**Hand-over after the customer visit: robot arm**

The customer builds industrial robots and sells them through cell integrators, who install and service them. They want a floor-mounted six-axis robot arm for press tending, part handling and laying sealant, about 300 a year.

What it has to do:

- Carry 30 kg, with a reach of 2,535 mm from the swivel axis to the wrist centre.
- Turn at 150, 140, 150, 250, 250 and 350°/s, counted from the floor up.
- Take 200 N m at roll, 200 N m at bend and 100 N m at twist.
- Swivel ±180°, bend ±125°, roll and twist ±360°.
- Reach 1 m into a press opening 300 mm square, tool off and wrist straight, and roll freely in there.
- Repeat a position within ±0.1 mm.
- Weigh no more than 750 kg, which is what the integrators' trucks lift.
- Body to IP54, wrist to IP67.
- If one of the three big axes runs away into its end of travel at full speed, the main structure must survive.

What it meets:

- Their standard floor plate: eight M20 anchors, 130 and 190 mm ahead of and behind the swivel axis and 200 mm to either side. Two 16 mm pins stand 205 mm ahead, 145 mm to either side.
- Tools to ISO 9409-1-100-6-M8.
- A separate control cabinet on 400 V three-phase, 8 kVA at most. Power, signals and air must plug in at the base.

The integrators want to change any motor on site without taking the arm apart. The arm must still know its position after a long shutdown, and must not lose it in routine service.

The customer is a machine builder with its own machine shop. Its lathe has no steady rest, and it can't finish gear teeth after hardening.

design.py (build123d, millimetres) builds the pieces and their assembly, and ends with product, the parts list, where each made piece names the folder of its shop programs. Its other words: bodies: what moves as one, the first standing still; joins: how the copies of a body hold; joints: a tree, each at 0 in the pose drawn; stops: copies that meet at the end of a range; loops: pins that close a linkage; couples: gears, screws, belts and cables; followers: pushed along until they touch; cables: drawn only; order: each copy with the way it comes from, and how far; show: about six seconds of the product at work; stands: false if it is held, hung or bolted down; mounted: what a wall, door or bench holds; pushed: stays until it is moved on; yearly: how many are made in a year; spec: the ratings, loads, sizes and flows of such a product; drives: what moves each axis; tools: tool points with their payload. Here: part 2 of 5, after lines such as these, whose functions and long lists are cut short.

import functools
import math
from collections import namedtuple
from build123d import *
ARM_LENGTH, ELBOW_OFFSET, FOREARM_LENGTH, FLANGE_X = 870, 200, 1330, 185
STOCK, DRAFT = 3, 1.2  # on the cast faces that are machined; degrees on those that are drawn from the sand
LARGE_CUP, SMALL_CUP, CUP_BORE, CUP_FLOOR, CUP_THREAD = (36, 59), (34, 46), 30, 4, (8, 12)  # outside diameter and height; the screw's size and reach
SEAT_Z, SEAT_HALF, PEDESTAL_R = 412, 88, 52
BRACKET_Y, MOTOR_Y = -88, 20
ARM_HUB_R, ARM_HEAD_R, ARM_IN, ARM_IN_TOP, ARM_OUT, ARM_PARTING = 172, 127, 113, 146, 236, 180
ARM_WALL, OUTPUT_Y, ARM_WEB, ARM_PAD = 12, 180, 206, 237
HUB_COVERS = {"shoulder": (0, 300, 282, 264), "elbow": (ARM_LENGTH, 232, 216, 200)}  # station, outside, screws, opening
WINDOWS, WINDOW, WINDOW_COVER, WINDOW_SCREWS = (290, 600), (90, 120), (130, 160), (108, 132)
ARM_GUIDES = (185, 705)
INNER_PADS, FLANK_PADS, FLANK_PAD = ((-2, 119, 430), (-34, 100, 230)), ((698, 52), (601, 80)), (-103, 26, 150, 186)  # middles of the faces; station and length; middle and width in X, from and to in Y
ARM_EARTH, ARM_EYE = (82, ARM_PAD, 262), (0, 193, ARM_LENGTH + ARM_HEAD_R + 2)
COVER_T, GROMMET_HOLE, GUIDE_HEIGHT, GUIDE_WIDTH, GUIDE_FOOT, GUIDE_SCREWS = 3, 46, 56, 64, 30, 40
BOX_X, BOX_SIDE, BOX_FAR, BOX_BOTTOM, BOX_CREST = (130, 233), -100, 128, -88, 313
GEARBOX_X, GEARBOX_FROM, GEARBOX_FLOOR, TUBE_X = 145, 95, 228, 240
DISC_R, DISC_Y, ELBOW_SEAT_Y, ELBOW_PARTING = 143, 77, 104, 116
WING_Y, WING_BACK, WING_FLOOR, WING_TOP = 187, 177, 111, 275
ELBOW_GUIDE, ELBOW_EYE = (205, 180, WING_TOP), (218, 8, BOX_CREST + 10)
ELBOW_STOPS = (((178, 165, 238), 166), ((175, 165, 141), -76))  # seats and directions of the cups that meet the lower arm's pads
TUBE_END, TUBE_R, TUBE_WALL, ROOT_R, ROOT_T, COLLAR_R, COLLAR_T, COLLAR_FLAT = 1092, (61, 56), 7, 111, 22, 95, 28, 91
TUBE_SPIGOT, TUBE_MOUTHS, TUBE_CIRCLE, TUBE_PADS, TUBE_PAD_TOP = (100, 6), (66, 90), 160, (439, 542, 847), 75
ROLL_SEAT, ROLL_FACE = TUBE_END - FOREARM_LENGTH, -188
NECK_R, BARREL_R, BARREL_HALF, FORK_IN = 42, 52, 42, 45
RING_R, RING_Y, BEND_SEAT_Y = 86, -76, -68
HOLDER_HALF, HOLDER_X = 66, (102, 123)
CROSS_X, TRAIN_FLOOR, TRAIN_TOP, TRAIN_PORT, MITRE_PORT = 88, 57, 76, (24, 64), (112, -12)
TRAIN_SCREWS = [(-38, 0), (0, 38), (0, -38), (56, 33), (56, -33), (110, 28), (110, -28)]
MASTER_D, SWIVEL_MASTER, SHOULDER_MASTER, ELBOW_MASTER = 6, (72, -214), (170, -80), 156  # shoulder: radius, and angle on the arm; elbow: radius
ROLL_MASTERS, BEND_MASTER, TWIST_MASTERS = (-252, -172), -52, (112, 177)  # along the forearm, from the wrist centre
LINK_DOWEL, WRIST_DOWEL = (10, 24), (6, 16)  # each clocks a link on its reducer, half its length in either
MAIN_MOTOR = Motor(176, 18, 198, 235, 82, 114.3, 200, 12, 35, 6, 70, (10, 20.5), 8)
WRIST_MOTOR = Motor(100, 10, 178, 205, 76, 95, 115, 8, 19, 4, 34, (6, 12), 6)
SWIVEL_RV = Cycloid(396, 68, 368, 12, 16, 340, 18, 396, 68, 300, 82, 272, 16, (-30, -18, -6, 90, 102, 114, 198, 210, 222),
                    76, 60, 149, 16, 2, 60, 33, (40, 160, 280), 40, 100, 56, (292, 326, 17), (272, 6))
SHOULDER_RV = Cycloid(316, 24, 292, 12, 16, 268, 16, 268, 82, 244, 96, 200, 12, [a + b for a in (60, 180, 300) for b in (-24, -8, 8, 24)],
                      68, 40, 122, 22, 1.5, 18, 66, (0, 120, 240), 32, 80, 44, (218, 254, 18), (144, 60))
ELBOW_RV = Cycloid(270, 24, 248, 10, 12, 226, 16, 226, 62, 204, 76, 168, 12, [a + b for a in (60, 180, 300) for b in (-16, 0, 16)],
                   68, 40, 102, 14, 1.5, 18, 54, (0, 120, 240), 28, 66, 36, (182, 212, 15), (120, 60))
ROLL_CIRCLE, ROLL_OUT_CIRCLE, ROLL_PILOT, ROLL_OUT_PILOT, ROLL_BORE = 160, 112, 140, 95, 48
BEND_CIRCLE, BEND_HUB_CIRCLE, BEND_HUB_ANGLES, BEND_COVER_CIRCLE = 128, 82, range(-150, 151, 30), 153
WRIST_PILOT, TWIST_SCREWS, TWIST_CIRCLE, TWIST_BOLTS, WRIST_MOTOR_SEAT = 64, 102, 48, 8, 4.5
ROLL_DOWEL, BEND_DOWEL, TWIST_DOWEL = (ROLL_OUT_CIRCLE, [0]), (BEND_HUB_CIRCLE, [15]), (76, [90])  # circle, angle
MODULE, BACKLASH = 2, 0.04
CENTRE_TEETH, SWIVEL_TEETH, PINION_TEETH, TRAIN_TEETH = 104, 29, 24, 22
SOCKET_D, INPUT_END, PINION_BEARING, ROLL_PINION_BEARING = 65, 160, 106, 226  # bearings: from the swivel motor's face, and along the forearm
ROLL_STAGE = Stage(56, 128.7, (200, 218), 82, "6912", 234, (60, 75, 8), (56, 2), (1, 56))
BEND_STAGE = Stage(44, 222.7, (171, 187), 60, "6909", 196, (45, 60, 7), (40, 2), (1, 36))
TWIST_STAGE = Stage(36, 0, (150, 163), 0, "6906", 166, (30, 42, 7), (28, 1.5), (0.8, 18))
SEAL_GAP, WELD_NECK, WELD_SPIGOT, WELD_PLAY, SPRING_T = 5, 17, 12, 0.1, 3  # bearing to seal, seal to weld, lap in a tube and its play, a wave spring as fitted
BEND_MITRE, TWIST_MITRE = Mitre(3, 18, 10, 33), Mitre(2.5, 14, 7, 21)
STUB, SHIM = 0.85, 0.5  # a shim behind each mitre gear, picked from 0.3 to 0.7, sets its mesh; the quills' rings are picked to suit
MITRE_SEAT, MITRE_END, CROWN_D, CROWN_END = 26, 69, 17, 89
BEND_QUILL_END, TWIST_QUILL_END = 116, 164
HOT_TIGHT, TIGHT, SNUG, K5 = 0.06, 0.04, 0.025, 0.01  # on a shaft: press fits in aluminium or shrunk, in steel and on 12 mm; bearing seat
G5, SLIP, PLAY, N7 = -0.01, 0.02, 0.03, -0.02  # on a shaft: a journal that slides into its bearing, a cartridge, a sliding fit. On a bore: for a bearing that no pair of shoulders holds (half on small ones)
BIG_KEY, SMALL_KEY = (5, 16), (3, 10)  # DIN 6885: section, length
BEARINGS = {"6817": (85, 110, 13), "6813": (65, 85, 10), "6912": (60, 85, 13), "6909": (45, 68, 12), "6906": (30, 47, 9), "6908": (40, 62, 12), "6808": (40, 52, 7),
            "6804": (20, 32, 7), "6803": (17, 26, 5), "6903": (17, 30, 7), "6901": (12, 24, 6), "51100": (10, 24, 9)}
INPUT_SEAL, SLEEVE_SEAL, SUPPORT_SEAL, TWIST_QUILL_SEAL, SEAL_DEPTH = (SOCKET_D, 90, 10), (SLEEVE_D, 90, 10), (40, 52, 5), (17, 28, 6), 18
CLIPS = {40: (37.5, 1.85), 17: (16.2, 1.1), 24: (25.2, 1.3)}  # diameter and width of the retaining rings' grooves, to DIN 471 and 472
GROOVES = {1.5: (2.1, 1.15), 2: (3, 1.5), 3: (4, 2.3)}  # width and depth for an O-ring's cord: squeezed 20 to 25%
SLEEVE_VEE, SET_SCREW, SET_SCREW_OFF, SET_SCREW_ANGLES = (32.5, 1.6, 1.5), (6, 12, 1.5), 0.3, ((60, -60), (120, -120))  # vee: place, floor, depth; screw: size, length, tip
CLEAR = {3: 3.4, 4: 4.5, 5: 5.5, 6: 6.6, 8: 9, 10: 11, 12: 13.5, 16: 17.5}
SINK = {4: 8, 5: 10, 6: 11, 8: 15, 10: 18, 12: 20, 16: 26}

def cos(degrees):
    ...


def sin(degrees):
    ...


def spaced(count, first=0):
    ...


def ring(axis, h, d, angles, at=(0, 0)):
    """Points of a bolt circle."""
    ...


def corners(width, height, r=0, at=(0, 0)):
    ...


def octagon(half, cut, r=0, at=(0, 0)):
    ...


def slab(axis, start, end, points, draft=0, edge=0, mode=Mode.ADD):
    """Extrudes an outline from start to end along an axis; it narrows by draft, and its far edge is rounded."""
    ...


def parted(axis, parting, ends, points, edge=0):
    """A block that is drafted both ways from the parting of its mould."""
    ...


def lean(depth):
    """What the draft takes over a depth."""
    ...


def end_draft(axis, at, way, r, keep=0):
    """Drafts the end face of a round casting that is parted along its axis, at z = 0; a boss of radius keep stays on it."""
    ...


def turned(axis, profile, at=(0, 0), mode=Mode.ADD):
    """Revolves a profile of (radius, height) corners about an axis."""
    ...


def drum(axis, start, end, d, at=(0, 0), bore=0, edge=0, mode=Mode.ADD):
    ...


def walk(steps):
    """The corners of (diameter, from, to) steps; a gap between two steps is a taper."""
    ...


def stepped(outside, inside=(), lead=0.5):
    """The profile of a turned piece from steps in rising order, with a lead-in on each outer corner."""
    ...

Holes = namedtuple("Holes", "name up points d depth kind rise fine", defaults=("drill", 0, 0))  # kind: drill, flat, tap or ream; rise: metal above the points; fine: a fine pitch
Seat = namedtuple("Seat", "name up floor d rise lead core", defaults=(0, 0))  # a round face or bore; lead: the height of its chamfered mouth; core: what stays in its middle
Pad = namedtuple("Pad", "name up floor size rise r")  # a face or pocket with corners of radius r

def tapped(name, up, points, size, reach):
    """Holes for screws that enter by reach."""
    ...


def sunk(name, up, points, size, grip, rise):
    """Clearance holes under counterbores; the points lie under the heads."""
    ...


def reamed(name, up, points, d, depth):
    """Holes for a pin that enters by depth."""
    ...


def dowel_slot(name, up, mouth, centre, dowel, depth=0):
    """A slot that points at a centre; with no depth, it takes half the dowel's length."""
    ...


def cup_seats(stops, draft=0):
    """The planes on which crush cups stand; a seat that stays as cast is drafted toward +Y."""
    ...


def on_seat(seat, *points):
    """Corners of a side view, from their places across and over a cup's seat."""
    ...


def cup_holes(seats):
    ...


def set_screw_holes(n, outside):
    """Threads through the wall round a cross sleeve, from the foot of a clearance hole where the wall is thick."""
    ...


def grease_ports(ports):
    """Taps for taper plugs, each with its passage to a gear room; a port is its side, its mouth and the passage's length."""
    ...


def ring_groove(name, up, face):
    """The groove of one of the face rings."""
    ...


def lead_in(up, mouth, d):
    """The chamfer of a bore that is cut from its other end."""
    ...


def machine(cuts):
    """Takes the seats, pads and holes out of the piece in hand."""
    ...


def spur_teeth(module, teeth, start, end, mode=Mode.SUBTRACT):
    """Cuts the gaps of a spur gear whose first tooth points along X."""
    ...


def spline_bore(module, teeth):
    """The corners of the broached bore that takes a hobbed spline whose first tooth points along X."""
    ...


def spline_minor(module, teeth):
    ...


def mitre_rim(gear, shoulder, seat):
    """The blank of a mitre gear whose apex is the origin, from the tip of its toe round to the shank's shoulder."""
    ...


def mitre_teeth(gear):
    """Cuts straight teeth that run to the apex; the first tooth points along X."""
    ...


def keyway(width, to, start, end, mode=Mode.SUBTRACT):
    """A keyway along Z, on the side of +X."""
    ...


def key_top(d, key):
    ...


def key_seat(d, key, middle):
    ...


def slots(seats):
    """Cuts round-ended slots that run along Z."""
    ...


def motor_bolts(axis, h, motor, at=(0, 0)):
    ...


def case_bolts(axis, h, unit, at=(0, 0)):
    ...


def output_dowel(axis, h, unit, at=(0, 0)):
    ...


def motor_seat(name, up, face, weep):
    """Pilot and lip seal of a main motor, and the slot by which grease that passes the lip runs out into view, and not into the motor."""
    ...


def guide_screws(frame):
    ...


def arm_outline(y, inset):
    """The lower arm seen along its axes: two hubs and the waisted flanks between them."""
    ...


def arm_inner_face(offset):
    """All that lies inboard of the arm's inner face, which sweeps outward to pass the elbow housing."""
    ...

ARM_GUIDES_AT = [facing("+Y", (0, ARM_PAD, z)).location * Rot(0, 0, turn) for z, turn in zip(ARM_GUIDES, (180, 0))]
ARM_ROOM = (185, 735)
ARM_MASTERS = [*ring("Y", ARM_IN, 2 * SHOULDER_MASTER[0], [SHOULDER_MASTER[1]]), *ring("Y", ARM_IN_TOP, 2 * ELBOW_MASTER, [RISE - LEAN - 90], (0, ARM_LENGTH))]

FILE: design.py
@functools.cache
def arm_casting():
    with BuildPart() as arm:
        add(Solid.make_loft([arm_outline(y, lean(abs(y - ARM_PARTING))) for y in (ARM_IN - 5, ARM_PARTING, ARM_OUT)], ruled=True))
        add(arm_inner_face(0), mode=Mode.SUBTRACT)
        fillet(arm.faces().sort_by(Axis.Y)[-1].edges(), 8)
        # pads on the inner face; on the flanks, two of which meet the elbow's crush cups; and the lug for the mastering pin
        upper, lower = INNER_PADS
        slab("Y", ARM_IN_TOP, upper[1], corners(70, 40, 10, upper[::2]), draft=5, edge=3)
        slab("Y", ARM_IN + 10, lower[1], corners(60, 39, 4, lower[::2]), draft=3, edge=2)
        for z, length in FLANK_PADS:
            parted("Y", ARM_PARTING, FLANK_PAD[2:], corners(FLANK_PAD[1], length, 3, (FLANK_PAD[0], z)), edge=2)
        parted("Y", ARM_PARTING, (150, 188), [(95, 672), (117, 672, 3), (109.5, 726, 3), (95, 726)], edge=2)
        slab("Y", ARM_PARTING - 35, ARM_IN, [(r * cos(a + SHOULDER_MASTER[1]), r * sin(a + SHOULDER_MASTER[1]), 3) for r, a in ((160, 6), (183, 6), (183, -6), (160, -6))], DRAFT, edge=2)
        parted("Y", ARM_PARTING, (172, 214), corners(34, 12, 3, (0, ARM_EYE[2] - 6)), edge=2)  # for an eye bolt
        slab("Y", ARM_OUT - 2, ARM_PAD + STOCK, corners(24, 24, 10, ARM_EARTH[::2]), draft=5)
        # seats of covers and cable guides
        for z, outside, _, _ in HUB_COVERS.values():
            turned("Y", [(0, ARM_OUT - 2), (outside / 2 + 2, ARM_OUT - 2), (outside / 2, ARM_PAD + STOCK), (0, ARM_PAD + STOCK)], (0, z))
        for z, guide in zip(WINDOWS, ARM_GUIDES):
            slab("Y", ARM_OUT - 2, ARM_PAD + STOCK, corners(WINDOW_COVER[0] + 4, WINDOW_COVER[1] + 4, 22, (0, z)), draft=5)
            slab("Y", ARM_OUT - 2, ARM_PAD + STOCK, corners(GUIDE_WIDTH + 6, 50, 8, (0, guide + math.copysign(10, guide - z))), draft=5)
        # the hollow, its windows, and the rooms of the reducers
        with BuildPart(mode=Mode.PRIVATE) as room:
            add(Solid.extrude(Face(arm_outline(ARM_IN, ARM_WALL)), (0, ARM_OUT - ARM_WALL - ARM_IN, 0)))
            add(arm_inner_face(ARM_WALL), mode=Mode.SUBTRACT)
            slab("Y", 100, 250, corners(400, ARM_ROOM[1] - ARM_ROOM[0], at=(0, sum(ARM_ROOM) / 2)), mode=Mode.INTERSECT)
            drum("Y", ARM_IN_TOP, ARM_IN_TOP + 24, 30, ARM_MASTERS[1][::2], edge=5, mode=Mode.SUBTRACT)
            for flank in ([(-140, 170), (-97, 170), (-80, 270), (-80, 290), (-100, 330), (-140, 330)], [(-140, 540), (-95, 540), (-81, 570), (-83, 660), (-100, 690), (-140, 690)],
                          [(140, 645), (97, 645), (84, 672), (86, 745), (140, 745)]):
                slab("Y", 100, 250, flank, mode=Mode.SUBTRACT)  # the wall is twice as thick where the crush cups land
            drum("Y", ARM_OUT, ARM_OUT - ARM_WALL - 6, 36, ARM_EARTH[::2], edge=3, mode=Mode.SUBTRACT)
            for z in WINDOWS:
                slab("Y", 200, 250, corners(*WINDOW, 25, (0, z)))
        add(room.part, mode=Mode.SUBTRACT)
        for (z, _, _, opening), unit, mouth in zip(HUB_COVERS.values(), (SHOULDER_RV, ELBOW_RV), ([(161, 105), (160, 125, 3), (139, 125, 3)], [(118, 140)])):
            turned("Y", [(0, mouth[0][1]), *mouth, (unit.body_d / 2 + 4, OUTPUT_Y - 10, 2), (unit.out_d / 2 - 4, OUTPUT_Y - 10), (unit.out_d / 2 - 4.3, OUTPUT_Y - STOCK),
                         (32, OUTPUT_Y - STOCK), (30, OUTPUT_Y + 12, 4), (0, OUTPUT_Y + 12)], (0, z), Mode.SUBTRACT)
            turned("Y", [(0, ARM_WEB + 2), (opening / 2 - 1.5, ARM_WEB + 2, 4), (opening / 2, 250), (0, 250)], (0, z), Mode.SUBTRACT)
    return arm.part


def arm_bolts(unit, z):
    return ring("Y", ARM_WEB, unit.out_circle, unit.out_angles, (0, z))


def hub_cover_screws(hub):
    z, _, circle, _ = HUB_COVERS[hub]
    return ring("Y", ARM_PAD, circle, spaced(6), (0, z))


ARM_WINDOW_SCREWS = [(u, ARM_PAD, v) for z in WINDOWS for u, v, _ in corners(*WINDOW_SCREWS, at=(0, z))]
ARM_COVER_SCREWS = hub_cover_screws("shoulder") + hub_cover_screws("elbow") + ARM_WINDOW_SCREWS + [p for g in ARM_GUIDES_AT for p in guide_screws(g)]
ARM_DOWELS = [(x, y, station - z) for unit, station in ((SHOULDER_RV, 0), (ELBOW_RV, ARM_LENGTH)) for x, y, z in output_dowel("Y", OUTPUT_Y, unit)]
ARM_PLUGS = [(0, ARM_WEB + 2, z) for z in (0, ARM_LENGTH)]
ARM_PORTS = [("+Y", p, 18) for p in ARM_PLUGS]  # shoulder reducer, elbow reducer
ARM_CUTS = [
    *[Seat("Hub cover face", "+Y", (0, ARM_PAD, z), outside + 16, 6) for z, outside, _, _ in HUB_COVERS.values()],
    *[Pad("Window and guide face", "+Y", (0, ARM_PAD, (3 * z + guide) / 4), (210, 260), 6, 10) for z, guide in zip(WINDOWS, ARM_GUIDES)],
    *sunk("Output bolts", "+Y", arm_bolts(SHOULDER_RV, 0) + arm_bolts(ELBOW_RV, ARM_LENGTH), 12, ARM_WEB - OUTPUT_Y, 6),
    tapped("Cover screws", "+Y", ARM_COVER_SCREWS, 6, 9),
    tapped("Earth screw", "+Y", [ARM_EARTH], 6, 8.5),
    tapped("Eye bolt", "+Z", [ARM_EYE], 12, 18),
    *grease_ports(ARM_PORTS),
    Seat("Shoulder output", "-Y", (0, OUTPUT_Y, 0), SHOULDER_RV.out_d, 14, 10),
    Seat("Elbow output", "-Y", (0, OUTPUT_Y, ARM_LENGTH), ELBOW_RV.out_d, 14, 10),
    *[dowel_slot(f"{hub.title()} dowel", "-Y", at, (0, OUTPUT_Y, z), LINK_DOWEL) for at, (hub, (z, *_)) in zip(ARM_DOWELS, HUB_COVERS.items())],
    reamed("Mastering pins", "-Y", ARM_MASTERS, MASTER_D, 12),
]


def make_lower_arm():
    with BuildPart() as arm:
        add(arm_casting())
        machine(ARM_CUTS)
    return arm.part


FOREARM_AT = (0, ELBOW_OFFSET)
GEARBOX_ROOM = [(-86, 111, 16), (52, 111, 10), (62, 125, 10), (62, 168, 6), (112, 168, 14), (112, 280, 20), (94, 298, 20), (-86, 298, 16)]
MOTOR_PLATE = [(BOX_SIDE, GEARBOX_FROM + 1), (74, GEARBOX_FROM + 1, 26), (74, 150, 2), (BOX_FAR, 150, 4), (BOX_FAR, BOX_CREST, 12),
               (-62, BOX_CREST, 2), (-64, BOX_CREST + 8, 3), (-84, BOX_CREST + 8, 3), (-86, BOX_CREST, 2), (BOX_SIDE, BOX_CREST, 8)]
PLATE_SCREWS = [(-93, 208), (8, 103.5), (50, 103.5), (120, 162), (120, 230), (120, 300), (8, 305.5)]
PLATE_PINS, PLATE_DOWEL = [(32, 103.5), (120, 196)], (6, 24)
DISC_BOSS, SIDE_BOSS = (-48, 44, -96), (182, BOX_SIDE - 8, 132)
ELBOW_PORTS = [("+Z", (186, -60, BOX_CREST + 1), 18), ("-Y", SIDE_BOSS, 24), ("-Y", DISC_BOSS, 45)]  # wrist gears in and out, elbow reducer
ELBOW_CUPS = cup_seats(ELBOW_STOPS, DRAFT)
WINDOW_SIZE, WINDOW_AT, FAR_POCKET = (139, 141), (-12.5, -4.5), (174, 221)


@functools.cache
def elbow_casting():
    taper = lean(ELBOW_PARTING - BOX_SIDE)
    bottom, crest = BOX_BOTTOM - taper, BOX_CREST + taper
    with BuildPart() as elbow:
        slab("X", GEARBOX_X - STOCK, BOX_X[1], [(BOX_SIDE, BOX_BOTTOM, 5), (ELBOW_PARTING, bottom), (BOX_FAR, bottom + 0.5, 4), (BOX_FAR, crest - 0.5, 10), (ELBOW_PARTING, crest), (BOX_SIDE, BOX_CREST, 8)], edge=3)
        slab("X", GEARBOX_X + 5, BOX_X[0] - 4, [(BOX_SIDE, BOX_BOTTOM, 5), (ELBOW_PARTING, bottom), (ELBOW_PARTING, GEARBOX_FROM - 2), (BOX_SIDE, GEARBOX_FROM - 2)])
        drum("X", BOX_X[1] - 1, TUBE_X + STOCK, 2 * ROOT_R + 2, FOREARM_AT)
        slab("X", BOX_X[1] - 1, BOX_X[1] + 2, corners(WINDOW_SIZE[0] + 12, WINDOW_SIZE[1] + 12, 6, WINDOW_AT), edge=1)
        # wing, with the seats of the crush cups and of the cable guide
        with BuildPart(mode=Mode.PRIVATE) as wing:
            (back, lower), half = ELBOW_CUPS, SMALL_CUP[0] / 2 + 3
            proud = (back.origin.Y - ELBOW_PARTING) * math.tan(math.radians(DRAFT))
            seats = [*on_seat(back, (half + 5, proud, 2), (-half, proud, 3)), *on_seat(lower, (half, proud, 3), (-half - 14, proud, 3))]
            slab("Y", ELBOW_PARTING, WING_Y, [(seats[-1][0], 52), (BOX_X[1] - 0.5, 52), (BOX_X[1] - 0.5, WING_TOP + STOCK + 1, 5), (WING_BACK, WING_TOP + STOCK + 1, 3), (WING_BACK, WING_TOP - 9, 3), *seats], DRAFT, edge=2)
            under = lambda at: (at, WING_FLOOR + (at - back.origin.Y) * math.tan(math.radians(DRAFT)))
            slab("X", WING_BACK + 15, BOX_X[1] + 5, [(BOX_FAR - 1, 40), (BOX_FAR - 1, 52), under(144), under(200), (200, 40)], mode=Mode.SUBTRACT)
        add(wing.part)
        # boss of the elbow motor, and the disc that holds the reducer
        with BuildPart(mode=Mode.PRIVATE) as boss:
            slab("Y", ELBOW_PARTING, -30, [(-100, bottom + 0.1, 6), (135, bottom + 0.1), (135, SEAT_HALF + 4), (-100, SEAT_HALF + 4, 6)], DRAFT)
            slab("Z", -100, 100, [(127, -30), (100, MOTOR_Y - STOCK), (-110, MOTOR_Y - STOCK), (-110, -40), (127, -40)], mode=Mode.SUBTRACT)
        add(boss.part)
        turned("Y", [(0, DISC_Y), (DISC_R - 0.7, DISC_Y, 6), (DISC_R, 106), (DISC_R + 3.7, 108), (DISC_R + 4, ELBOW_PARTING), (DISC_R + 3.4, 138, 2), (0, 138)])
        parted("Y", ELBOW_PARTING, (113, 142), [(-45, -130), (-45, -166, 4), (45, -166, 4), (45, -130)], edge=3)
        turned("Y", [(0, DISC_BOSS[1]), (14, DISC_BOSS[1], 6), (15, DISC_Y + 2), (0, DISC_Y + 2)], DISC_BOSS[::2])
        # pads on the side, and the one on the crest, which runs on to the parting
        for x, z, width, length in ((202, 210, 20, 92), (157, 212, 20, 92)):
            slab("Y", BOX_SIDE + 2, BOX_SIDE - 10, corners(width, length, 3, (x, z)), draft=2, edge=2)
        turned("Y", [(0, SIDE_BOSS[1]), (15, SIDE_BOSS[1], 3), (15.5, BOX_SIDE + 2), (0, BOX_SIDE + 2)], SIDE_BOSS[::2])
        slab("Y", BOX_SIDE + 2, BOX_SIDE - 5, corners(12, 24, 3, (152, 112)), draft=2, edge=2)
        slab("Y", BOX_SIDE + 2, BOX_SIDE - 3, corners(96, 160, 3, (181, -4)), draft=3, edge=1)
        slab("Y", ELBOW_PARTING, -54, corners(32, 22, 6, (ELBOW_EYE[0], ELBOW_EYE[2] - 8)), DRAFT, edge=2)
        slab("X", BOX_X[1] + 5, 112, corners(WINDOW_SIZE[0] + 2, WINDOW_SIZE[1] + 2, 5, WINDOW_AT), draft=1, mode=Mode.SUBTRACT)
        slab("X", 100, 113, corners(85, WINDOW_SIZE[1] - 4, 3, (-37.5, WINDOW_AT[1])), mode=Mode.SUBTRACT)  # blunts the feather edge
        # rooms
        slab("X", *FAR_POCKET, [(70, -75, 8), (200, -75), (200, WING_FLOOR - 4), (112, WING_FLOOR - 4), (112, 150, 8), (70, 150, 8)], mode=Mode.SUBTRACT)
        slab("X", GEARBOX_X - 10, GEARBOX_FLOOR - STOCK, GEARBOX_ROOM, edge=3, mode=Mode.SUBTRACT)
        drum("X", GEARBOX_FLOOR - 10, TUBE_X + 10, TUBE_SPIGOT[0] - 8, FOREARM_AT, mode=Mode.SUBTRACT)
        turned("Y", [(0, 0), (36, 0), (36, 46, 3), (72, 46, 10), (72, 83), (ELBOW_RV.pilot_d / 2 - 4, 92), (ELBOW_RV.pilot_d / 2 - 4, ELBOW_SEAT_Y + STOCK),
                     (ELBOW_RV.flange_d / 2 - 2, ELBOW_SEAT_Y + STOCK), (ELBOW_RV.flange_d / 2 - 2, 150), (0, 150)], mode=Mode.SUBTRACT)
    return elbow.part


def motor_at(stage):
    """Where a wrist motor stands on the plate."""
    distance = MODULE * (stage.teeth + PINION_TEETH) / 2
    return (distance * cos(stage.angle), ELBOW_OFFSET + distance * sin(stage.angle))


ELBOW_GUIDE_AT = Pos(ELBOW_GUIDE) * Pos(0, -COVER_T / 2, 0)
TUBE_ANGLES, TUBE_DOWEL = (15, 45, 75, 100, 160, 195, 225, 255, 285), (TUBE_CIRCLE, [345])  # none by the roll pinion
TUBE_BOLTS = ring("X", GEARBOX_FLOOR, TUBE_CIRCLE, TUBE_ANGLES, FOREARM_AT)
ROLL_PINION_END = ROLL_PINION_BEARING + BEARINGS["6903"][2]
ROLL_SEAT_FLOOR = ROLL_PINION_END + 0.5  # the bearing is pressed against the pinion's shoulder, and its outer ring floats
ELBOW_MOTOR_SEAT = motor_seat("Elbow motor", "-Y", (0, MOTOR_Y, 0), "-Z")
ELBOW_CUTS = [
    Seat("Reducer face", "+Y", (0, ELBOW_SEAT_Y, 0), ELBOW_RV.flange_d + 2, 40),
    Seat("Reducer pilot", "+Y", (0, ELBOW_SEAT_Y - ELBOW_RV.pilot - 1, 0), ELBOW_RV.pilot_d, 24, ELBOW_RV.pilot + 1),
    tapped("Reducer bolts", "+Y", case_bolts("Y", ELBOW_SEAT_Y, ELBOW_RV), 10, 16),
    reamed("Mastering pin", "+Y", [(0, 142, -ELBOW_MASTER)], MASTER_D, 30),
    Pad("Motor face", "-Y", (-10, MOTOR_Y, 0), (204, 204), 6, 10),
    *ELBOW_MOTOR_SEAT,
    tapped("Motor bolts", "-Y", motor_bolts("Y", MOTOR_Y, MAIN_MOTOR), 12, 22),
    Seat("Tube face", "+X", (TUBE_X, *FOREARM_AT), 2 * ROOT_R + 12, 6),
    ring_groove("Root", "+X", (TUBE_X, *FOREARM_AT)),
    Seat("Tube pilot", "+X", (GEARBOX_FLOOR - STOCK - 1, *FOREARM_AT), TUBE_SPIGOT[0], 22, TUBE_X - GEARBOX_FLOOR + STOCK + 1),
    dowel_slot("Tube dowel", "+X", *ring("X", TUBE_X, *TUBE_DOWEL, FOREARM_AT), (TUBE_X, *FOREARM_AT), WRIST_DOWEL),
    Pad("Plate face", "-X", (GEARBOX_X, -45, GEARBOX_FROM + 120), (240, 240), 4, 25),
    Pad("Plate face over the disc", "-X", (GEARBOX_X, 110, 242), (160, 186), 4, 25),
    *sunk("Tube bolts", "-X", TUBE_BOLTS, 8, TUBE_X - GEARBOX_FLOOR, 10),
    tapped("Plate screws", "-X", [(GEARBOX_X, *p) for p in PLATE_SCREWS], 6, 12),
    Holes("Plate dowels", "-X", [(GEARBOX_X, *p) for p in PLATE_PINS], PLATE_DOWEL[0], 10, "ream"),
    Seat("Roll pinion bearing", "-X", (ROLL_SEAT_FLOOR, *motor_at(ROLL_STAGE)), BEARINGS["6903"][1], 10, ROLL_SEAT_FLOOR - GEARBOX_FLOOR + STOCK),
    Holes("Bearing relief", "-X", [(ROLL_SEAT_FLOOR + 1.2, *motor_at(ROLL_STAGE))], 25, 0, "flat", 2),
    Pad("Guide seat", "+Z", (ELBOW_GUIDE[0], 166, WING_TOP), (100, 60), 7, 10),
    tapped("Guide screws", "+Z", guide_screws(ELBOW_GUIDE_AT), 6, 9),
    Seat("Eye bolt face", "+Z", ELBOW_EYE, 30, 5),
    tapped("Eye bolt", "+Z", [ELBOW_EYE], 10, 15),
    *cup_holes(ELBOW_CUPS),
    *grease_ports(ELBOW_PORTS),
]


def make_elbow_housing():
    with BuildPart() as elbow:
        add(elbow_casting())
        machine(ELBOW_CUTS)
    return elbow.part


@functools.cache
def tube_casting():
    root, tip, flange, collar = TUBE_X - TUBE_SPIGOT[1] - STOCK, TUBE_END + STOCK, ROOT_R + STOCK, COLLAR_R + STOCK
    with BuildPart() as tube:
        turned("X", [(0, root - 3), (flange, root - 3), (flange, TUBE_X + ROOT_T - 1.5, 2), (84, TUBE_X + ROOT_T + 5, 6), (TUBE_R[0], TUBE_X + ROOT_T + 22, 40),
                     (TUBE_R[1], TUBE_END - COLLAR_T - 22, 30), (70, TUBE_END - COLLAR_T - 4.5), (collar, TUBE_END - COLLAR_T - 4.5), (collar, tip + 3), (0, tip + 3)])
        end_draft("X", TUBE_X - STOCK + 1, -1, flange + 1, keep=TUBE_SPIGOT[0] / 2 + STOCK)
        end_draft("X", root + 1, -1, TUBE_SPIGOT[0] / 2 + STOCK + 1)
        end_draft("X", TUBE_END - COLLAR_T - STOCK + 1, -1, collar + 1, keep=69)
        end_draft("X", tip - 1, 1, collar + 1)
        for x in TUBE_PADS:
            slab("Z", 46, TUBE_PAD_TOP + STOCK, corners(33, 53, 5, (x, 0)), draft=3)
        # behind the seats, each mouth has a land for the plug by which it runs on the lathe's centre
        near, far = [d / 2 for d in TUBE_MOUTHS]
        turned("X", [(0, root - 5), (near, root - 5), (near, TUBE_X + 32, 4), (TUBE_R[0] - TUBE_WALL, TUBE_X + 52, 10), (TUBE_R[1] - TUBE_WALL, TUBE_END - 50), (far, TUBE_END - 24), (far, tip + 5), (0, tip + 5)],
               mode=Mode.SUBTRACT)
        for side in (1, -1):
            flat = [(COLLAR_FLAT - lean(44), -44), (COLLAR_FLAT, 0), (COLLAR_FLAT - lean(44), 44), (110, 44), (110, -44)]
            slab("X", TUBE_END - 40, TUBE_END + 20, [(side * y, z) for y, z in flat], mode=Mode.SUBTRACT)
    return tube.part


COLLAR_BOLTS = ring("X", TUBE_END - COLLAR_T, ROLL_CIRCLE, spaced(12, 15))
ROOT_SEAT, ROOT_SEAL = BEARINGS[ROLL_STAGE.bearing][2] + SPRING_T, BEARINGS[ROLL_STAGE.bearing][2] + SEAL_GAP + ROLL_STAGE.seal[2]  # depths from the spigot's end

TUBE_CUTS = [
    Seat("Spigot end", "-X", (TUBE_X - TUBE_SPIGOT[1], 0, 0), 2 * ROOT_R, 8),
    Seat("Root face and spigot", "-X", (TUBE_X, 0, 0), 2 * ROOT_R + 10, TUBE_SPIGOT[1] + 1, core=TUBE_SPIGOT[0] - PLAY),
    Seat("Bearing", "-X", (ROLL_STAGE.seat + ROOT_SEAT, 0, 0), BEARINGS[ROLL_STAGE.bearing][1], ROOT_SEAT + 6, ROOT_SEAT),
    Seat("Seal", "-X", (ROLL_STAGE.seat + ROOT_SEAL, 0, 0), ROLL_STAGE.seal[1], ROOT_SEAL, ROOT_SEAL - ROOT_SEAT),
    Seat("Root rim", "-X", (TUBE_X + ROOT_T + 2, 0, 0), 2 * ROOT_R + 10, ROOT_T + 8, core=2 * ROOT_R),
    Seat("Collar rim", "+X", (TUBE_END - COLLAR_T - 6, 0, 0), 2 * COLLAR_R + 10, COLLAR_T + 12, core=2 * COLLAR_R),
    reamed("Root dowel", "-X", ring("X", TUBE_X, *TUBE_DOWEL), WRIST_DOWEL[0], WRIST_DOWEL[1] / 2),
    reamed("Mastering pin", "-Y", [(FOREARM_LENGTH + ROLL_MASTERS[0], -COLLAR_FLAT, 0)], MASTER_D, 8),
    tapped("Root bolts", "-X", [(TUBE_X, y, z - ELBOW_OFFSET) for _, y, z in TUBE_BOLTS], 8, 13),
    Seat("Reducer face", "+X", (TUBE_END, 0, 0), 2 * COLLAR_R + 12, 8),
    Seat("Reducer pilot", "+X", (TUBE_END - 9, 0, 0), ROLL_PILOT, 16, 9),
    Holes("Collar bolts", "+X", [(TUBE_END, y, z) for _, y, z in COLLAR_BOLTS], CLEAR[8], COLLAR_T + 1),
    *[Pad("Accessory pad", "+Z", (x, 0, TUBE_PAD_TOP), (56, 76), 6, 10) for x in TUBE_PADS],
    tapped("Accessory holes", "+Z", [(x, y, TUBE_PAD_TOP) for x in TUBE_PADS for y in (15, -15)], 6, 10),
]
COLLAR_BACK = Seat("Back of the collar", "-X", (TUBE_END - COLLAR_T, 0, 0), 2 * COLLAR_R + 10, 6, core=144)


def make_forearm_tube():
    with BuildPart() as tube:
        add(tube_casting())
        machine([*TUBE_CUTS, COLLAR_BACK])
    return tube.part


@functools.cache
def wrist_body_casting():
    back = ROLL_FACE - STOCK
    with BuildPart() as body:
        turned("Y", [(0, -BARREL_HALF - 6), (BARREL_R, -BARREL_HALF - 6), (BARREL_R, BARREL_HALF - 3, 2), (28, BARREL_HALF), (27, BARREL_HALF + 6), (0, BARREL_HALF + 6)])
        for side in (1, -1):
            end_draft("Y", side * (BARREL_HALF + STOCK - 0.5), side, BARREL_R + 1)
        turned("X", [(0, back - 3), (81, back - 3), (81, -152, 3), (63, -148, 2), (63, -130, 4), (NECK_R + 2, -126, 5), (NECK_R, -100), (NECK_R, -20), (0, -20)])
        end_draft("X", back + 0.5, -1, 82)
        parted("Z", 0, (16, -16), corners(24, 17, 3, (ROLL_MASTERS[1], -78.5)), edge=2)  # for the mastering gauge
        turned("X", [(0, back - 10), (44, back - 10), (44, -140, 4), (26, -140), (26, -10), (0, -10)], mode=Mode.SUBTRACT)
        turned("Y", [(0, -60), (28, -60), (28, 21, 4), (16, 21), (16, 60), (0, 60)], mode=Mode.SUBTRACT)
    return body.part


QUILL_SEAT = BEND_MITRE.back + 3
ROLL_OUT_BOLTS = ring("X", ROLL_FACE, ROLL_OUT_CIRCLE, spaced(8, 22.5))
BEND_HUB_BOLTS = ring("Y", -BARREL_HALF, BEND_HUB_CIRCLE, BEND_HUB_ANGLES)
WRIST_PORTS = [("+X", (BARREL_R, 0, 0), 22), ("+Z", (0, 0, BARREL_R), 22)]  # mitre gears, in and out
WRIST_IN_JIG = [*grease_ports(WRIST_PORTS), *set_screw_holes(0, BARREL_R)]
WRIST_MASTERS = [reamed("Roll mastering pin", "-Y", [(ROLL_MASTERS[1], -87, 0)], MASTER_D, 8), reamed("Bend mastering pin", "+Y", [(BEND_MASTER, NECK_R, 0)], MASTER_D, 5)]
WRIST_BODY_CUTS = [
    Seat("Roll face", "-X", (ROLL_FACE, 0, 0), 176, 8),
    ring_groove("Roll face", "-X", (ROLL_FACE, 0, 0)),
    Seat("Roll pilot", "-X", (-136, 0, 0), ROLL_OUT_PILOT, 58, -136 - ROLL_FACE),
    Seat("Quill bearings", "-X", (-QUILL_SEAT, 0, 0), BEARINGS["6908"][1], 106),
    Seat("Mitre room", "-X", (-21, 0, 0), 59, 20),
    tapped("Roll bolts", "-X", ROLL_OUT_BOLTS, 8, 13),
    dowel_slot("Roll dowel", "-X", *ring("X", ROLL_FACE, *ROLL_DOWEL), (ROLL_FACE, 0, 0), WRIST_DOWEL),
    Seat("Bend face", "-Y", (0, -BARREL_HALF, 0), 2 * BARREL_R + 8, 6),
    Seat("Bend pilot", "-Y", (0, 25, 0), WRIST_PILOT, 73, 25 + BARREL_HALF),
    Seat("Sleeve bore", "-Y", (0, BARREL_HALF + 1, 0), 40, BARREL_HALF - 20),
    ring_groove("Bend face", "-Y", (0, -BARREL_HALF, 0)),
    tapped("Bend bolts", "-Y", BEND_HUB_BOLTS, 6, 9),
    dowel_slot("Bend dowel", "-Y", *ring("Y", -BARREL_HALF, *BEND_DOWEL), (0, -BARREL_HALF, 0), WRIST_DOWEL),
    Seat("Sleeve face", "+Y", (0, BARREL_HALF, 0), 64, 6),
    lead_in("+Y", (0, BARREL_HALF, 0), 40),
    *WRIST_MASTERS,
]


def make_wrist_body():
    with BuildPart() as body:
        add(wrist_body_casting())
        machine([*WRIST_BODY_CUTS, *WRIST_IN_JIG])
    return body.part


SLEEVE_BOSS_R = 32
TRAIN_OUTLINE = [(-45, 45, 44), (-45, -45, 44), (30, -45, 40), (60, -40, 40), (HOLDER_X[1] - 2, -36, 10), (HOLDER_X[1] - 2, 36, 10), (60, 40, 40), (30, 45, 40)]


@functools.cache
def holder_casting():
    with BuildPart() as holder:
        with BuildPart(mode=Mode.PRIVATE) as plate:
            parted("Y", 0, (-HOLDER_HALF, HOLDER_HALF), corners(HOLDER_X[1] + STOCK + 1 - HOLDER_X[0], 2 * HOLDER_HALF + 1, 3, ((sum(HOLDER_X) + STOCK + 1) / 2, 0)))
            slab("X", HOLDER_X[0] - 1, HOLDER_X[1] + 10, octagon(HOLDER_HALF + 2, 16, 5), mode=Mode.INTERSECT)
        add(plate.part)
        slab("Y", -FORK_IN - 0.5, -HOLDER_HALF + 3, corners(HOLDER_X[0] + 8, 118, at=(HOLDER_X[0] / 2 + 4, 0)), DRAFT, edge=3)
        turned("Y", [(0, RING_Y - STOCK), (RING_R - 0.5, RING_Y - STOCK), (RING_R + 0.3, -FORK_IN - 3), (RING_R - 2.5, -FORK_IN), (0, -FORK_IN)])
        slab("Y", FORK_IN, HOLDER_HALF - 2, [(-60, 60, 59), (-60, -60, 59), (HOLDER_X[0] + 8, -60), (HOLDER_X[0] + 8, 60)], DRAFT, edge=3)
        # gear case of the twist drive and the bosses of its grease ports
        slab("Y", HOLDER_HALF - 6, TRAIN_TOP + STOCK, TRAIN_OUTLINE, DRAFT)
        slab("Y", HOLDER_HALF - 12, TRAIN_TOP - 2, corners(22, 119, 5, (TRAIN_PORT[0], 0)), DRAFT, edge=3)
        drum("Y", FORK_IN + 2, -27, 56, (CROSS_X, 0), edge=4)
        drum("Y", FORK_IN + 2, MITRE_SEAT - 2, 2 * SLEEVE_BOSS_R, (CROSS_X, 0), edge=2)
        turned("Y", [(0, RING_Y - 10), (55, RING_Y - 10), (54, -FORK_IN + 5), (0, -FORK_IN + 5)], mode=Mode.SUBTRACT)
        turned("Y", [(0, FORK_IN - 5), (22, FORK_IN - 5), (23.5, TRAIN_TOP + 10), (0, TRAIN_TOP + 10)], mode=Mode.SUBTRACT)
        drum("Y", TRAIN_TOP + 10, -17, 33, (CROSS_X, 0), edge=3, mode=Mode.SUBTRACT)
        drum("X", CROSS_X, HOLDER_X[1] + 10, 30, mode=Mode.SUBTRACT)
    return holder.part


BEND_CASE_BOLTS = ring("Y", BEND_SEAT_Y, BEND_CIRCLE, spaced(12, 15))
BEND_COVER_SCREWS = ring("Y", RING_Y, BEND_COVER_CIRCLE, spaced(6))
TWIST_CASE_BOLTS = [(HOLDER_X[1], u, v) for u, v, _ in corners(TWIST_SCREWS, TWIST_SCREWS)]
GEAR_CASE_ROOM = (CROSS_X + 54, 54, 26)
HOLDER_PORTS = [(up, (*at, side * mouth), length) for at, mouth, length in ((TRAIN_PORT, 59.5, 36), (MITRE_PORT, 66.5, 56)) for up, side in (("+Z", 1), ("-Z", -1))]  # spur gears and mitre gears, in and out
HOLDER_IN_JIG = [*grease_ports(HOLDER_PORTS), *set_screw_holes(1, SLEEVE_BOSS_R)]
HOLDER_CUTS = [
    Seat("Cover face", "-Y", (0, RING_Y, 0), 2 * RING_R + 10, 6),
    Seat("Reducer face", "-Y", (0, BEND_SEAT_Y, 0), 141, 14),
    Seat("Reducer pilot", "-Y", (0, -FORK_IN + 1, 0), 116, 30, -BEND_SEAT_Y - FORK_IN + 1),
    Seat("Support bearing", "-Y", (0, TRAIN_FLOOR + 1, 0), BEARINGS["6808"][1] + N7, 14),
    tapped("Reducer bolts", "-Y", BEND_CASE_BOLTS, 5, 8),
    tapped("Cover screws", "-Y", BEND_COVER_SCREWS, 4, 9),
    Pad("Gear cover face", "+Y", (40, TRAIN_TOP, 0), (200, 112), 6, 10),
    Pad("Gear room", "+Y", (CROSS_X / 2, TRAIN_FLOOR, 0), GEAR_CASE_ROOM[:2], 24, GEAR_CASE_ROOM[2]),
    Seat("Way of the support bearing and its ring", "+Y", (0, TRAIN_FLOOR, 0), 60, 24),
    lead_in("+Y", (0, TRAIN_FLOOR, 0), BEARINGS["6808"][1] + N7),
    Seat("Sleeve collar", "+Y", (CROSS_X, BARREL_HALF, 0), 45, 20),
    Seat("Sleeve bore", "+Y", (CROSS_X, -20, 0), 40, 66, 20 + BARREL_HALF),
    Holes("Idler pin", "+Y", [(CROSS_X / 2, TRAIN_FLOOR, 0)], 12, TRAIN_FLOOR - FORK_IN + 1, "ream"),
    tapped("Gear cover screws", "+Y", [(u, TRAIN_TOP, v) for u, v in TRAIN_SCREWS], 4, 7.5),
    Pad("Twist face", "+X", (HOLDER_X[1], 0, 0), (156, 156), 6, 10),
    Seat("Twist pilot", "+X", (HOLDER_X[1] - 5, 0, 0), WRIST_PILOT, 10, 5),
    Seat("Mitre room", "+X", (CROSS_X, 0, 0), 41, 34),
    ring_groove("Twist face", "+X", (HOLDER_X[1], 0, 0)),
    tapped("Twist bolts", "+X", TWIST_CASE_BOLTS, 8, 12),
    reamed("Bend mastering pin", "+Y", [(BEND_MASTER, HOLDER_HALF - 2, 0)], MASTER_D, HOLDER_HALF - 2 - FORK_IN),
    reamed("Twist mastering pin", "-Y", [(TWIST_MASTERS[0], -HOLDER_HALF, 0)], MASTER_D, 8),
]


def make_wrist_holder():
    with BuildPart() as holder:
        add(holder_casting())
        machine([*HOLDER_CUTS, *HOLDER_IN_JIG])
    return holder.part


# ================================================================ gears and shafts
# A turned piece: its profile, the gears hobbed on it (module, teeth, from, to), and what is cut afterwards.
def lathe_piece(profile, gears=(), keyways=(), cuts=(), seats=(), mitre=None, socket=None):
    with BuildPart() as piece:
        turned("Z", profile)
        for gear in gears:
            spur_teeth(*gear)
        if mitre:
            mitre_teeth(mitre)
        if socket:
            slab("Z", *socket[2:], spline_bore(*socket[:2]), mode=Mode.SUBTRACT)
        for way in keyways:
            keyway(*way)
        slots(seats)
        if cuts:
            machine(cuts)
    return piece.part


def tip(module, teeth):
    return module * (teeth + 2)


# The centre wheel is shrunk onto the centre gear, over a key, once both are hobbed and hardened.
CENTRE_Z, CENTRE_BORE, CENTRE_FIT, CENTRE_RIM = 196, 75, 90, (51, 71)
CENTRE_TOOTHING, CENTRE_WHEEL_TOOTHING = (MODULE, SWIVEL_RV.sun, 19, 35), (MODULE, CENTRE_TEETH, *CENTRE_RIM)
CENTRE_GEAR = stepped([(85 + K5, 0, 15), (92, 15, 19), (tip(MODULE, SWIVEL_RV.sun), 19, 35), (100, 35, CENTRE_RIM[0]), (CENTRE_FIT + HOT_TIGHT, CENTRE_RIM[0], 76), (85 + K5, 76, 89)],
                      [(CENTRE_BORE, 0, 89)])
CENTRE_KEY = key_seat(CENTRE_FIT, BIG_KEY, sum(CENTRE_RIM) / 2 + 1)
CENTRE_WHEEL = stepped([(tip(MODULE, CENTRE_TEETH), *CENTRE_RIM)], [(CENTRE_FIT, *CENTRE_RIM)])
CENTRE_KEYWAY = (BIG_KEY[0], key_top(CENTRE_FIT, BIG_KEY), *CENTRE_RIM)


def make_centre_gear():
    return lathe_piece(CENTRE_GEAR, [CENTRE_TOOTHING], seats=[CENTRE_KEY])


def make_centre_wheel():
    return lathe_piece(CENTRE_WHEEL, [CENTRE_WHEEL_TOOTHING], [CENTRE_KEYWAY])


# The input gears sit on the main motors' keyed shafts; z = 0 is the motor's face. The swivel pinion, which meshes on one side only, runs in a bearing of its own.
# A blind keyway runs out into a turned relief, in which the slotting tool breaks its chip.
SOCKET, SOCKET_RELIEF = (MAIN_MOTOR.shoulder, MAIN_MOTOR.tip + 2), (44, 61)  # relief: diameter, start
SOCKET_BORE = [(MAIN_MOTOR.shaft, SOCKET[0], SOCKET_RELIEF[1]), (*SOCKET_RELIEF, SOCKET[1]), (CLEAR[8], SOCKET[1], INPUT_END)]
SOCKET_KEYWAY = (MAIN_MOTOR.key[0], MAIN_MOTOR.key[1] + 0.3, SOCKET[0], SOCKET_RELIEF[1] + 3)
SWIVEL_PINION_GEAR = (MODULE, SWIVEL_TEETH, 144, 166)
SWIVEL_JOURNAL_END = PINION_BEARING + BEARINGS["6813"][2] + 2
SWIVEL_PINION = stepped([(SOCKET_D + G5, SOCKET[0], SWIVEL_JOURNAL_END), (44, SWIVEL_JOURNAL_END, 144), (tip(MODULE, SWIVEL_TEETH), 144, 166)], [*SOCKET_BORE, (20, INPUT_END, 166)])
INPUT_GEAR_TEETH = (SHOULDER_RV.module, SHOULDER_RV.sun, INPUT_END - 16, INPUT_END)
INPUT_GEAR = stepped([(SOCKET_D, SOCKET[0], 82), (23, 82, INPUT_END - 16), (tip(*INPUT_GEAR_TEETH[:2]), INPUT_END - 16, INPUT_END)], SOCKET_BORE)


def make_swivel_pinion():
    return lathe_piece(SWIVEL_PINION, [SWIVEL_PINION_GEAR], [SOCKET_KEYWAY])


def make_input_gear():
    return lathe_piece(INPUT_GEAR, [INPUT_GEAR_TEETH], [SOCKET_KEYWAY])


PINION_FLOOR, ROLL_PINION_SCREW, ROLL_RELIEF = WRIST_MOTOR.tip + 1, 45, (26, 29)


def wrist_pinion(stage):
    """Profile, teeth and keyway of a wrist motor's pinion; z = 0 is the motor's face. The long one ends in a journal."""
    a, b, start = stage.rim[0] - BOX_X[0] - 1, stage.rim[1] - BOX_X[0] + 2, WRIST_MOTOR.shoulder
    outside, inside = [(36, start, a), (tip(MODULE, PINION_TEETH), a, b)], [(WRIST_MOTOR.shaft, start, PINION_FLOOR)]
    if stage is ROLL_STAGE:
        shoulder, end = ROLL_PINION_BEARING - BOX_X[0], ROLL_PINION_END - BOX_X[0]
        outside += [(21, b, shoulder), (BEARINGS["6903"][0] + K5, shoulder, end)]
        inside = [(WRIST_MOTOR.shaft, start, ROLL_RELIEF[1]), (*ROLL_RELIEF, PINION_FLOOR), (CLEAR[6], PINION_FLOOR, ROLL_PINION_SCREW), (SINK[6], ROLL_PINION_SCREW, end)]
    elif b > PINION_FLOOR:
        inside.append((26, PINION_FLOOR, b))
    return stepped(outside, inside), [(MODULE, PINION_TEETH, a, b)], [(WRIST_MOTOR.key[0], WRIST_MOTOR.key[1] + 0.3, start, PINION_FLOOR - 3 * (stage is ROLL_STAGE))]


def make_roll_pinion():
    return lathe_piece(*wrist_pinion(ROLL_STAGE))


def make_bend_pinion():
    return lathe_piece(*wrist_pinion(BEND_STAGE))


def make_twist_pinion():
    return lathe_piece(*wrist_pinion(TWIST_STAGE))


# Each of the three concentric shafts is a thin tube, welded to its spur wheel and to a splined end, then straightened and balanced.
# A wave spring presses the roll shaft's bearing back, and through shoulders and bearings all three wheels, onto a thrust bearing in the motor plate.
THRUST_SEAT = TWIST_STAGE.rim[0] - BEARINGS["51100"][2]
WHEEL_BACKS = {ROLL_STAGE: BEND_STAGE.seat, BEND_STAGE: TWIST_STAGE.seat, TWIST_STAGE: THRUST_SEAT + 3}


def seal_end(stage):
    return stage.seat + BEARINGS[stage.bearing][2] + SEAL_GAP + stage.seal[2]


def tube_spigot(stage):
    return stage.tube[0] - 2 * stage.tube[1] - WELD_PLAY


def shaft_bore(inner):
    """Of a wheel or splined end that the next shaft inward passes through."""
    return inner.seal[0] + 2


def wrist_wheel(stage, inner=None):
    """Profile and teeth of a spur wheel with its journal; its back, where z = 0, holds the bearing and the seal of the next shaft inward."""
    journal, _, width = BEARINGS[stage.bearing]
    back, weld = WHEEL_BACKS[stage], seal_end(stage) + WELD_NECK
    hub_end, end = seal_end(inner) + 4 if inner else stage.rim[1], weld + WELD_SPIGOT
    outside = [(stage.hub or BEARINGS["51100"][0] + K5, back, stage.rim[0]), (tip(MODULE, stage.teeth), *stage.rim), (stage.hub, stage.rim[1], hub_end), (journal + 5, hub_end, stage.seat),
               (journal + K5, stage.seat, stage.seat + width), (journal - PLAY, stage.seat + width, seal_end(stage) + 3), (stage.tube[0], seal_end(stage) + 7, weld), (tube_spigot(stage), weld, end)]
    inside = []
    if inner:
        _, seat, depth = BEARINGS[inner.bearing]
        inside = [(seat, back, back + depth), (inner.seal[1], back + depth, seal_end(inner)), (shaft_bore(inner), seal_end(inner), end)]
    from_back = lambda steps: [(d, a - back, b - back) for d, a, b in steps if a < b]
    return stepped(from_back(outside), from_back(inside)), [(MODULE, stage.teeth, stage.rim[0] - back, stage.rim[1] - back)]


ROLL_WHEEL, BEND_WHEEL, TWIST_WHEEL = wrist_wheel(ROLL_STAGE, BEND_STAGE), wrist_wheel(BEND_STAGE, TWIST_STAGE), wrist_wheel(TWIST_STAGE)


def make_roll_wheel():
    return lathe_piece(*ROLL_WHEEL)


def make_bend_wheel():
    return lathe_piece(*BEND_WHEEL)


def make_twist_wheel():
    return lathe_piece(*TWIST_WHEEL)


# The splined ends. Each meets its mate with a long cone, and the innermost meets first. The sockets are drawn from the wrist centre backward, like their quills.
# They are case-hardened, and packed with MoS2 grease for life: an O-ring on the quill shuts each mouth, a second the back of the bend socket, and a cap that of the twist socket.
ROLL_SPLINE_X, ROLL_TOOTHING = TUBE_END - 34, (*ROLL_STAGE.spline, 32, 62)
ROLL_SPLINE = stepped([(tube_spigot(ROLL_STAGE), 0, WELD_SPIGOT), (ROLL_STAGE.tube[0], WELD_SPIGOT, 18), (53, 18, 32), (tip(*ROLL_STAGE.spline), 32, 59), (53, 62, 63), (49, 70, 70)],
                      [(shaft_bore(BEND_STAGE), 0, 70)])
BEND_WELD, TWIST_WELD, BEND_GROOVE, TWIST_CAP = BEND_QUILL_END + 2, TWIST_QUILL_END + 2, (107.5, 112), (18, 5)
BEND_MOUTH, TWIST_MOUTH, MOUTH_PLAY = 38.5, 16.5, 0.05  # each ground mouth rides on a land of its quill, and centres the shaft
BEND_TOOTHING, TWIST_TOOTHING = (*BEND_STAGE.spline, 92, 106), (*TWIST_STAGE.spline, 138, 154)
BEND_BROACHED, TWIST_BROACHED = (*BEND_STAGE.spline, 72, BEND_WELD), (*TWIST_STAGE.spline, BEND_QUILL_END + 2, 156)
BEND_SOCKET = stepped([(44, BEND_BROACHED[2], BEND_WELD + WELD_SPIGOT)],
                      [(41.5, BEND_BROACHED[2], BEND_BROACHED[2]), (BEND_MOUTH, 75, 88), (spline_minor(*BEND_STAGE.spline), BEND_TOOTHING[2], BEND_GROOVE[0]), (39, *BEND_GROOVE),
                       (spline_minor(*BEND_STAGE.spline), BEND_GROOVE[1], BEND_WELD), (BEND_STAGE.tube[0] + WELD_PLAY, BEND_WELD, BEND_WELD + WELD_SPIGOT)])
TWIST_SOCKET = stepped([(TWIST_STAGE.tube[0], TWIST_BROACHED[2], TWIST_WELD), (tube_spigot(TWIST_STAGE), TWIST_WELD, TWIST_WELD + WELD_SPIGOT)],
                       [(22, TWIST_BROACHED[2], TWIST_BROACHED[2]), (TWIST_MOUTH, 122, 135), (spline_minor(*TWIST_STAGE.spline), TWIST_TOOTHING[2], TWIST_BROACHED[3]),
                        (TWIST_CAP[0], TWIST_BROACHED[3], TWIST_WELD + WELD_SPIGOT)])
SHAFT_SPANS = {stage: (seal_end(stage) + WELD_NECK, end)
               for stage, end in ((ROLL_STAGE, ROLL_SPLINE_X + WELD_SPIGOT), (BEND_STAGE, FOREARM_LENGTH - BEND_WELD), (TWIST_STAGE, FOREARM_LENGTH - TWIST_WELD))}


def shaft_tube(stage):
    (d, wall), (start, end) = stage.tube, SHAFT_SPANS[stage]
    return plain_ring(d - 2 * wall, d, end - start)


def make_roll_shaft():
    return shaft_tube(ROLL_STAGE)


def make_bend_shaft():
    return shaft_tube(BEND_STAGE)


def make_twist_shaft():
    return shaft_tube(TWIST_STAGE)


def make_roll_spline():
    return lathe_piece(ROLL_SPLINE, [ROLL_TOOTHING])


def make_bend_socket():
    return lathe_piece(BEND_SOCKET, socket=BEND_BROACHED)


def make_twist_socket():
    return lathe_piece(TWIST_SOCKET, socket=TWIST_BROACHED)


def shank(d, start, end):
    return [(d / 2, start), (d / 2, end - 0.5), (d / 2 - 0.5, end)]


def ring_seat(d, at):
    """The step of a retaining ring's groove."""
    return (CLIPS[d][0], at, at + CLIPS[d][1])


def sealed_land(bore, play, start, groove, end):
    """The steps of a land in a bore, with the groove of a 1.5 mm O-ring about a place."""
    width, depth = GROOVES[1.5]
    return [(bore - play, start, groove - width / 2), (bore - 2 * depth, groove - width / 2, groove + width / 2), (bore - play, groove + width / 2, end)]


MITRE_DISH = 23.5
QUILL_CLIP, QUILL_SEAL = QUILL_SEAT + 2 * BEARINGS["6908"][2], 69
QUILL_BEARINGS = (25, 100)  # the twist quill's, in the two ends of the bend quill
TWIST_CLIP, TWIST_SEAL = QUILL_BEARINGS[1] + BEARINGS["6803"][2], BEND_QUILL_END - TWIST_QUILL_SEAL[2]
QUILL_BORES = [(BEARINGS["6804"][1] + N7 / 2, MITRE_DISH, QUILL_BEARINGS[0] + BEARINGS["6804"][2]), (28, QUILL_BEARINGS[0] + BEARINGS["6804"][2], 40), (24, 40, QUILL_BEARINGS[1]),
               (BEARINGS["6803"][1], QUILL_BEARINGS[1], TWIST_SEAL), (TWIST_QUILL_SEAL[1], TWIST_SEAL, BEND_QUILL_END)]
BEND_RING, TWIST_RING = 77.5, 124.5
BEND_QUILL = [*mitre_rim(BEND_MITRE, 46, QUILL_SEAT - SHIM),
              *walk([(40 + K5, QUILL_SEAT - SHIM, QUILL_CLIP), ring_seat(40, QUILL_CLIP), (40 - PLAY, ring_seat(40, QUILL_CLIP)[2], QUILL_SEAL + 1),
                     *sealed_land(BEND_MOUTH, MOUTH_PLAY, QUILL_SEAL + 3, BEND_RING, BEND_RING + 3), (33, BEND_RING + 6, BEND_TOOTHING[2]),
                     (tip(*BEND_STAGE.spline), BEND_TOOTHING[2], BEND_TOOTHING[3] - 2), (33, BEND_TOOTHING[3], BEND_QUILL_END - 3), (31, BEND_QUILL_END, BEND_QUILL_END)]),
              *walk(QUILL_BORES)[::-1], (16.5, MITRE_DISH)]
BEND_CROWN = [*mitre_rim(BEND_MITRE, 28, BARREL_HALF - SHIM), *shank(CROWN_D - PLAY, BARREL_HALF - SHIM, CROWN_END), (0, CROWN_END), (0, MITRE_DISH), (16.5, MITRE_DISH)]
CROWN_KEY, CROWN_TAP = key_seat(CROWN_D, BIG_KEY, 62), tapped("End screw", "+Z", [(0, 0, CROWN_END)], 6, 10)
TWIST_TOE = mitre_rim(TWIST_MITRE, 0, 0)[0][1]
TWIST_QUILL = [*mitre_rim(TWIST_MITRE, 23, QUILL_BEARINGS[0] - SHIM),
               *walk([(20 + K5, QUILL_BEARINGS[0] - SHIM, 33), (19, 35, QUILL_BEARINGS[1] - 1), (17 + K5, QUILL_BEARINGS[1] - 1, TWIST_CLIP), ring_seat(17, TWIST_CLIP),
                      (17 - PLAY, ring_seat(17, TWIST_CLIP)[2], BEND_QUILL_END + 1), *sealed_land(TWIST_MOUTH, MOUTH_PLAY, BEND_QUILL_END + 2, TWIST_RING, TWIST_RING + 3),
                      (12, TWIST_RING + 6, TWIST_TOOTHING[2]), (tip(*TWIST_STAGE.spline), TWIST_TOOTHING[2], TWIST_TOOTHING[3] - 2), (12, TWIST_TOOTHING[3], TWIST_TOOTHING[3] + 2),
                      (7, TWIST_QUILL_END, TWIST_QUILL_END)]),
               (0, TWIST_QUILL_END), (0, TWIST_TOE)]
CROSS_BEARINGS = (MITRE_SEAT, 48)
CROSS_HUB = CROSS_BEARINGS[1] + BEARINGS["6901"][2]
MITRE_SHAFT = [*mitre_rim(TWIST_MITRE, 15, MITRE_SEAT - SHIM), *walk([(12 + K5, MITRE_SEAT - SHIM, CROSS_HUB)]), *shank(12 - PLAY, CROSS_HUB, MITRE_END - 0.5), (0, MITRE_END - 0.5), (0, TWIST_TOE)]
MITRE_KEY, MITRE_TAP = key_seat(12, SMALL_KEY, 62), tapped("End screw", "+Z", [(0, 0, MITRE_END - 0.5)], 5, 8.5)


def make_bend_quill():
    return lathe_piece(BEND_QUILL, [BEND_TOOTHING], mitre=BEND_MITRE)


def make_bend_crown():
    return lathe_piece(BEND_CROWN, mitre=BEND_MITRE, seats=[CROWN_KEY], cuts=[CROWN_TAP])


def make_twist_quill():
    return lathe_piece(TWIST_QUILL, [TWIST_TOOTHING], mitre=TWIST_MITRE)


def make_mitre_shaft():
    return lathe_piece(MITRE_SHAFT, mitre=TWIST_MITRE, seats=[MITRE_KEY], cuts=[MITRE_TAP])


# The spur train in the holder's cheek; z is the distance from the wrist's middle plane.
TRAIN_RIM = (58.5, MITRE_END)
TRAIN_TOOTHING = (MODULE, TRAIN_TEETH, *TRAIN_RIM)
TRAIN_HUB, TRAIN_LAND = 20, (14.5, CROSS_HUB, CROSS_HUB + 1)  # the hub walls the keyway in; its land bears on the inner ring alone
TRAIN_GEAR = stepped([TRAIN_LAND, (TRAIN_HUB, TRAIN_LAND[2], TRAIN_RIM[0]), (tip(MODULE, TRAIN_TEETH), *TRAIN_RIM)], [(12, CROSS_HUB, MITRE_END)])
TRAIN_KEYWAY = (SMALL_KEY[0], key_top(12, SMALL_KEY), CROSS_HUB, MITRE_END)
IDLER_BEARING, TRAIN_SEAT = (60, 66), BEARINGS["6901"][1] + N7 / 2
IDLER_GEAR = stepped([(tip(MODULE, TRAIN_TEETH), *TRAIN_RIM)],
                     [(21, TRAIN_RIM[0], IDLER_BEARING[0]), (TRAIN_SEAT, *IDLER_BEARING), ring_seat(24, IDLER_BEARING[1]), (TRAIN_SEAT, ring_seat(24, IDLER_BEARING[1])[2], MITRE_END)])
IDLER_PIN = stepped([(12 + SNUG, FORK_IN, TRAIN_FLOOR), (15, TRAIN_FLOOR, IDLER_BEARING[0]), (12 + G5, IDLER_BEARING[0], IDLER_BEARING[1] - 0.5)])
IDLER_TAP = tapped("End screw", "+Z", [(0, 0, IDLER_BEARING[1] - 0.5)], 5, 8.5)
# The end screw of a cross shaft clamps gear, inner rings, spacer and shim; the land between the outer rings is 0.05 shorter than the spacer, so the balls stay free.
CROSS_LAND = (CROSS_BEARINGS[0] + BEARINGS["6901"][2], CROSS_BEARINGS[1] - 0.05)
# The sleeve slips into its casting, and the outer rings into the sleeve, so no press closes the bearings. Two threads in its end take a puller.
VEE_FLOOR, SLEEVE_RING, CROSS_SEAT = (40 - SLIP - 2 * SLEEVE_VEE[2], SLEEVE_VEE[0] - SLEEVE_VEE[1] / 2, SLEEVE_VEE[0] + SLEEVE_VEE[1] / 2), 38.4, BEARINGS["6901"][1]
CROSS_SLEEVE = stepped([(40 - SLIP, MITRE_SEAT, VEE_FLOOR[1] - SLEEVE_VEE[2]), VEE_FLOOR, *sealed_land(40, SLIP, VEE_FLOOR[2] + SLEEVE_VEE[2], SLEEVE_RING, BARREL_HALF),
                        (44, BARREL_HALF, FORK_IN), (40 + K5, FORK_IN, TRAIN_FLOOR)], [(CROSS_SEAT, MITRE_SEAT, CROSS_LAND[0]), (21, *CROSS_LAND), (CROSS_SEAT, CROSS_LAND[1], TRAIN_FLOOR)], 0.3)
PULLER_TAPS = tapped("Puller", "+Z", ring("Z", TRAIN_FLOOR, 32, spaced(2, 90)), 4, 7)
BEARING_SPACER = stepped([(15, CROSS_LAND[0], CROSS_BEARINGS[1])], [(12.1, CROSS_LAND[0], CROSS_BEARINGS[1])], 0.2)
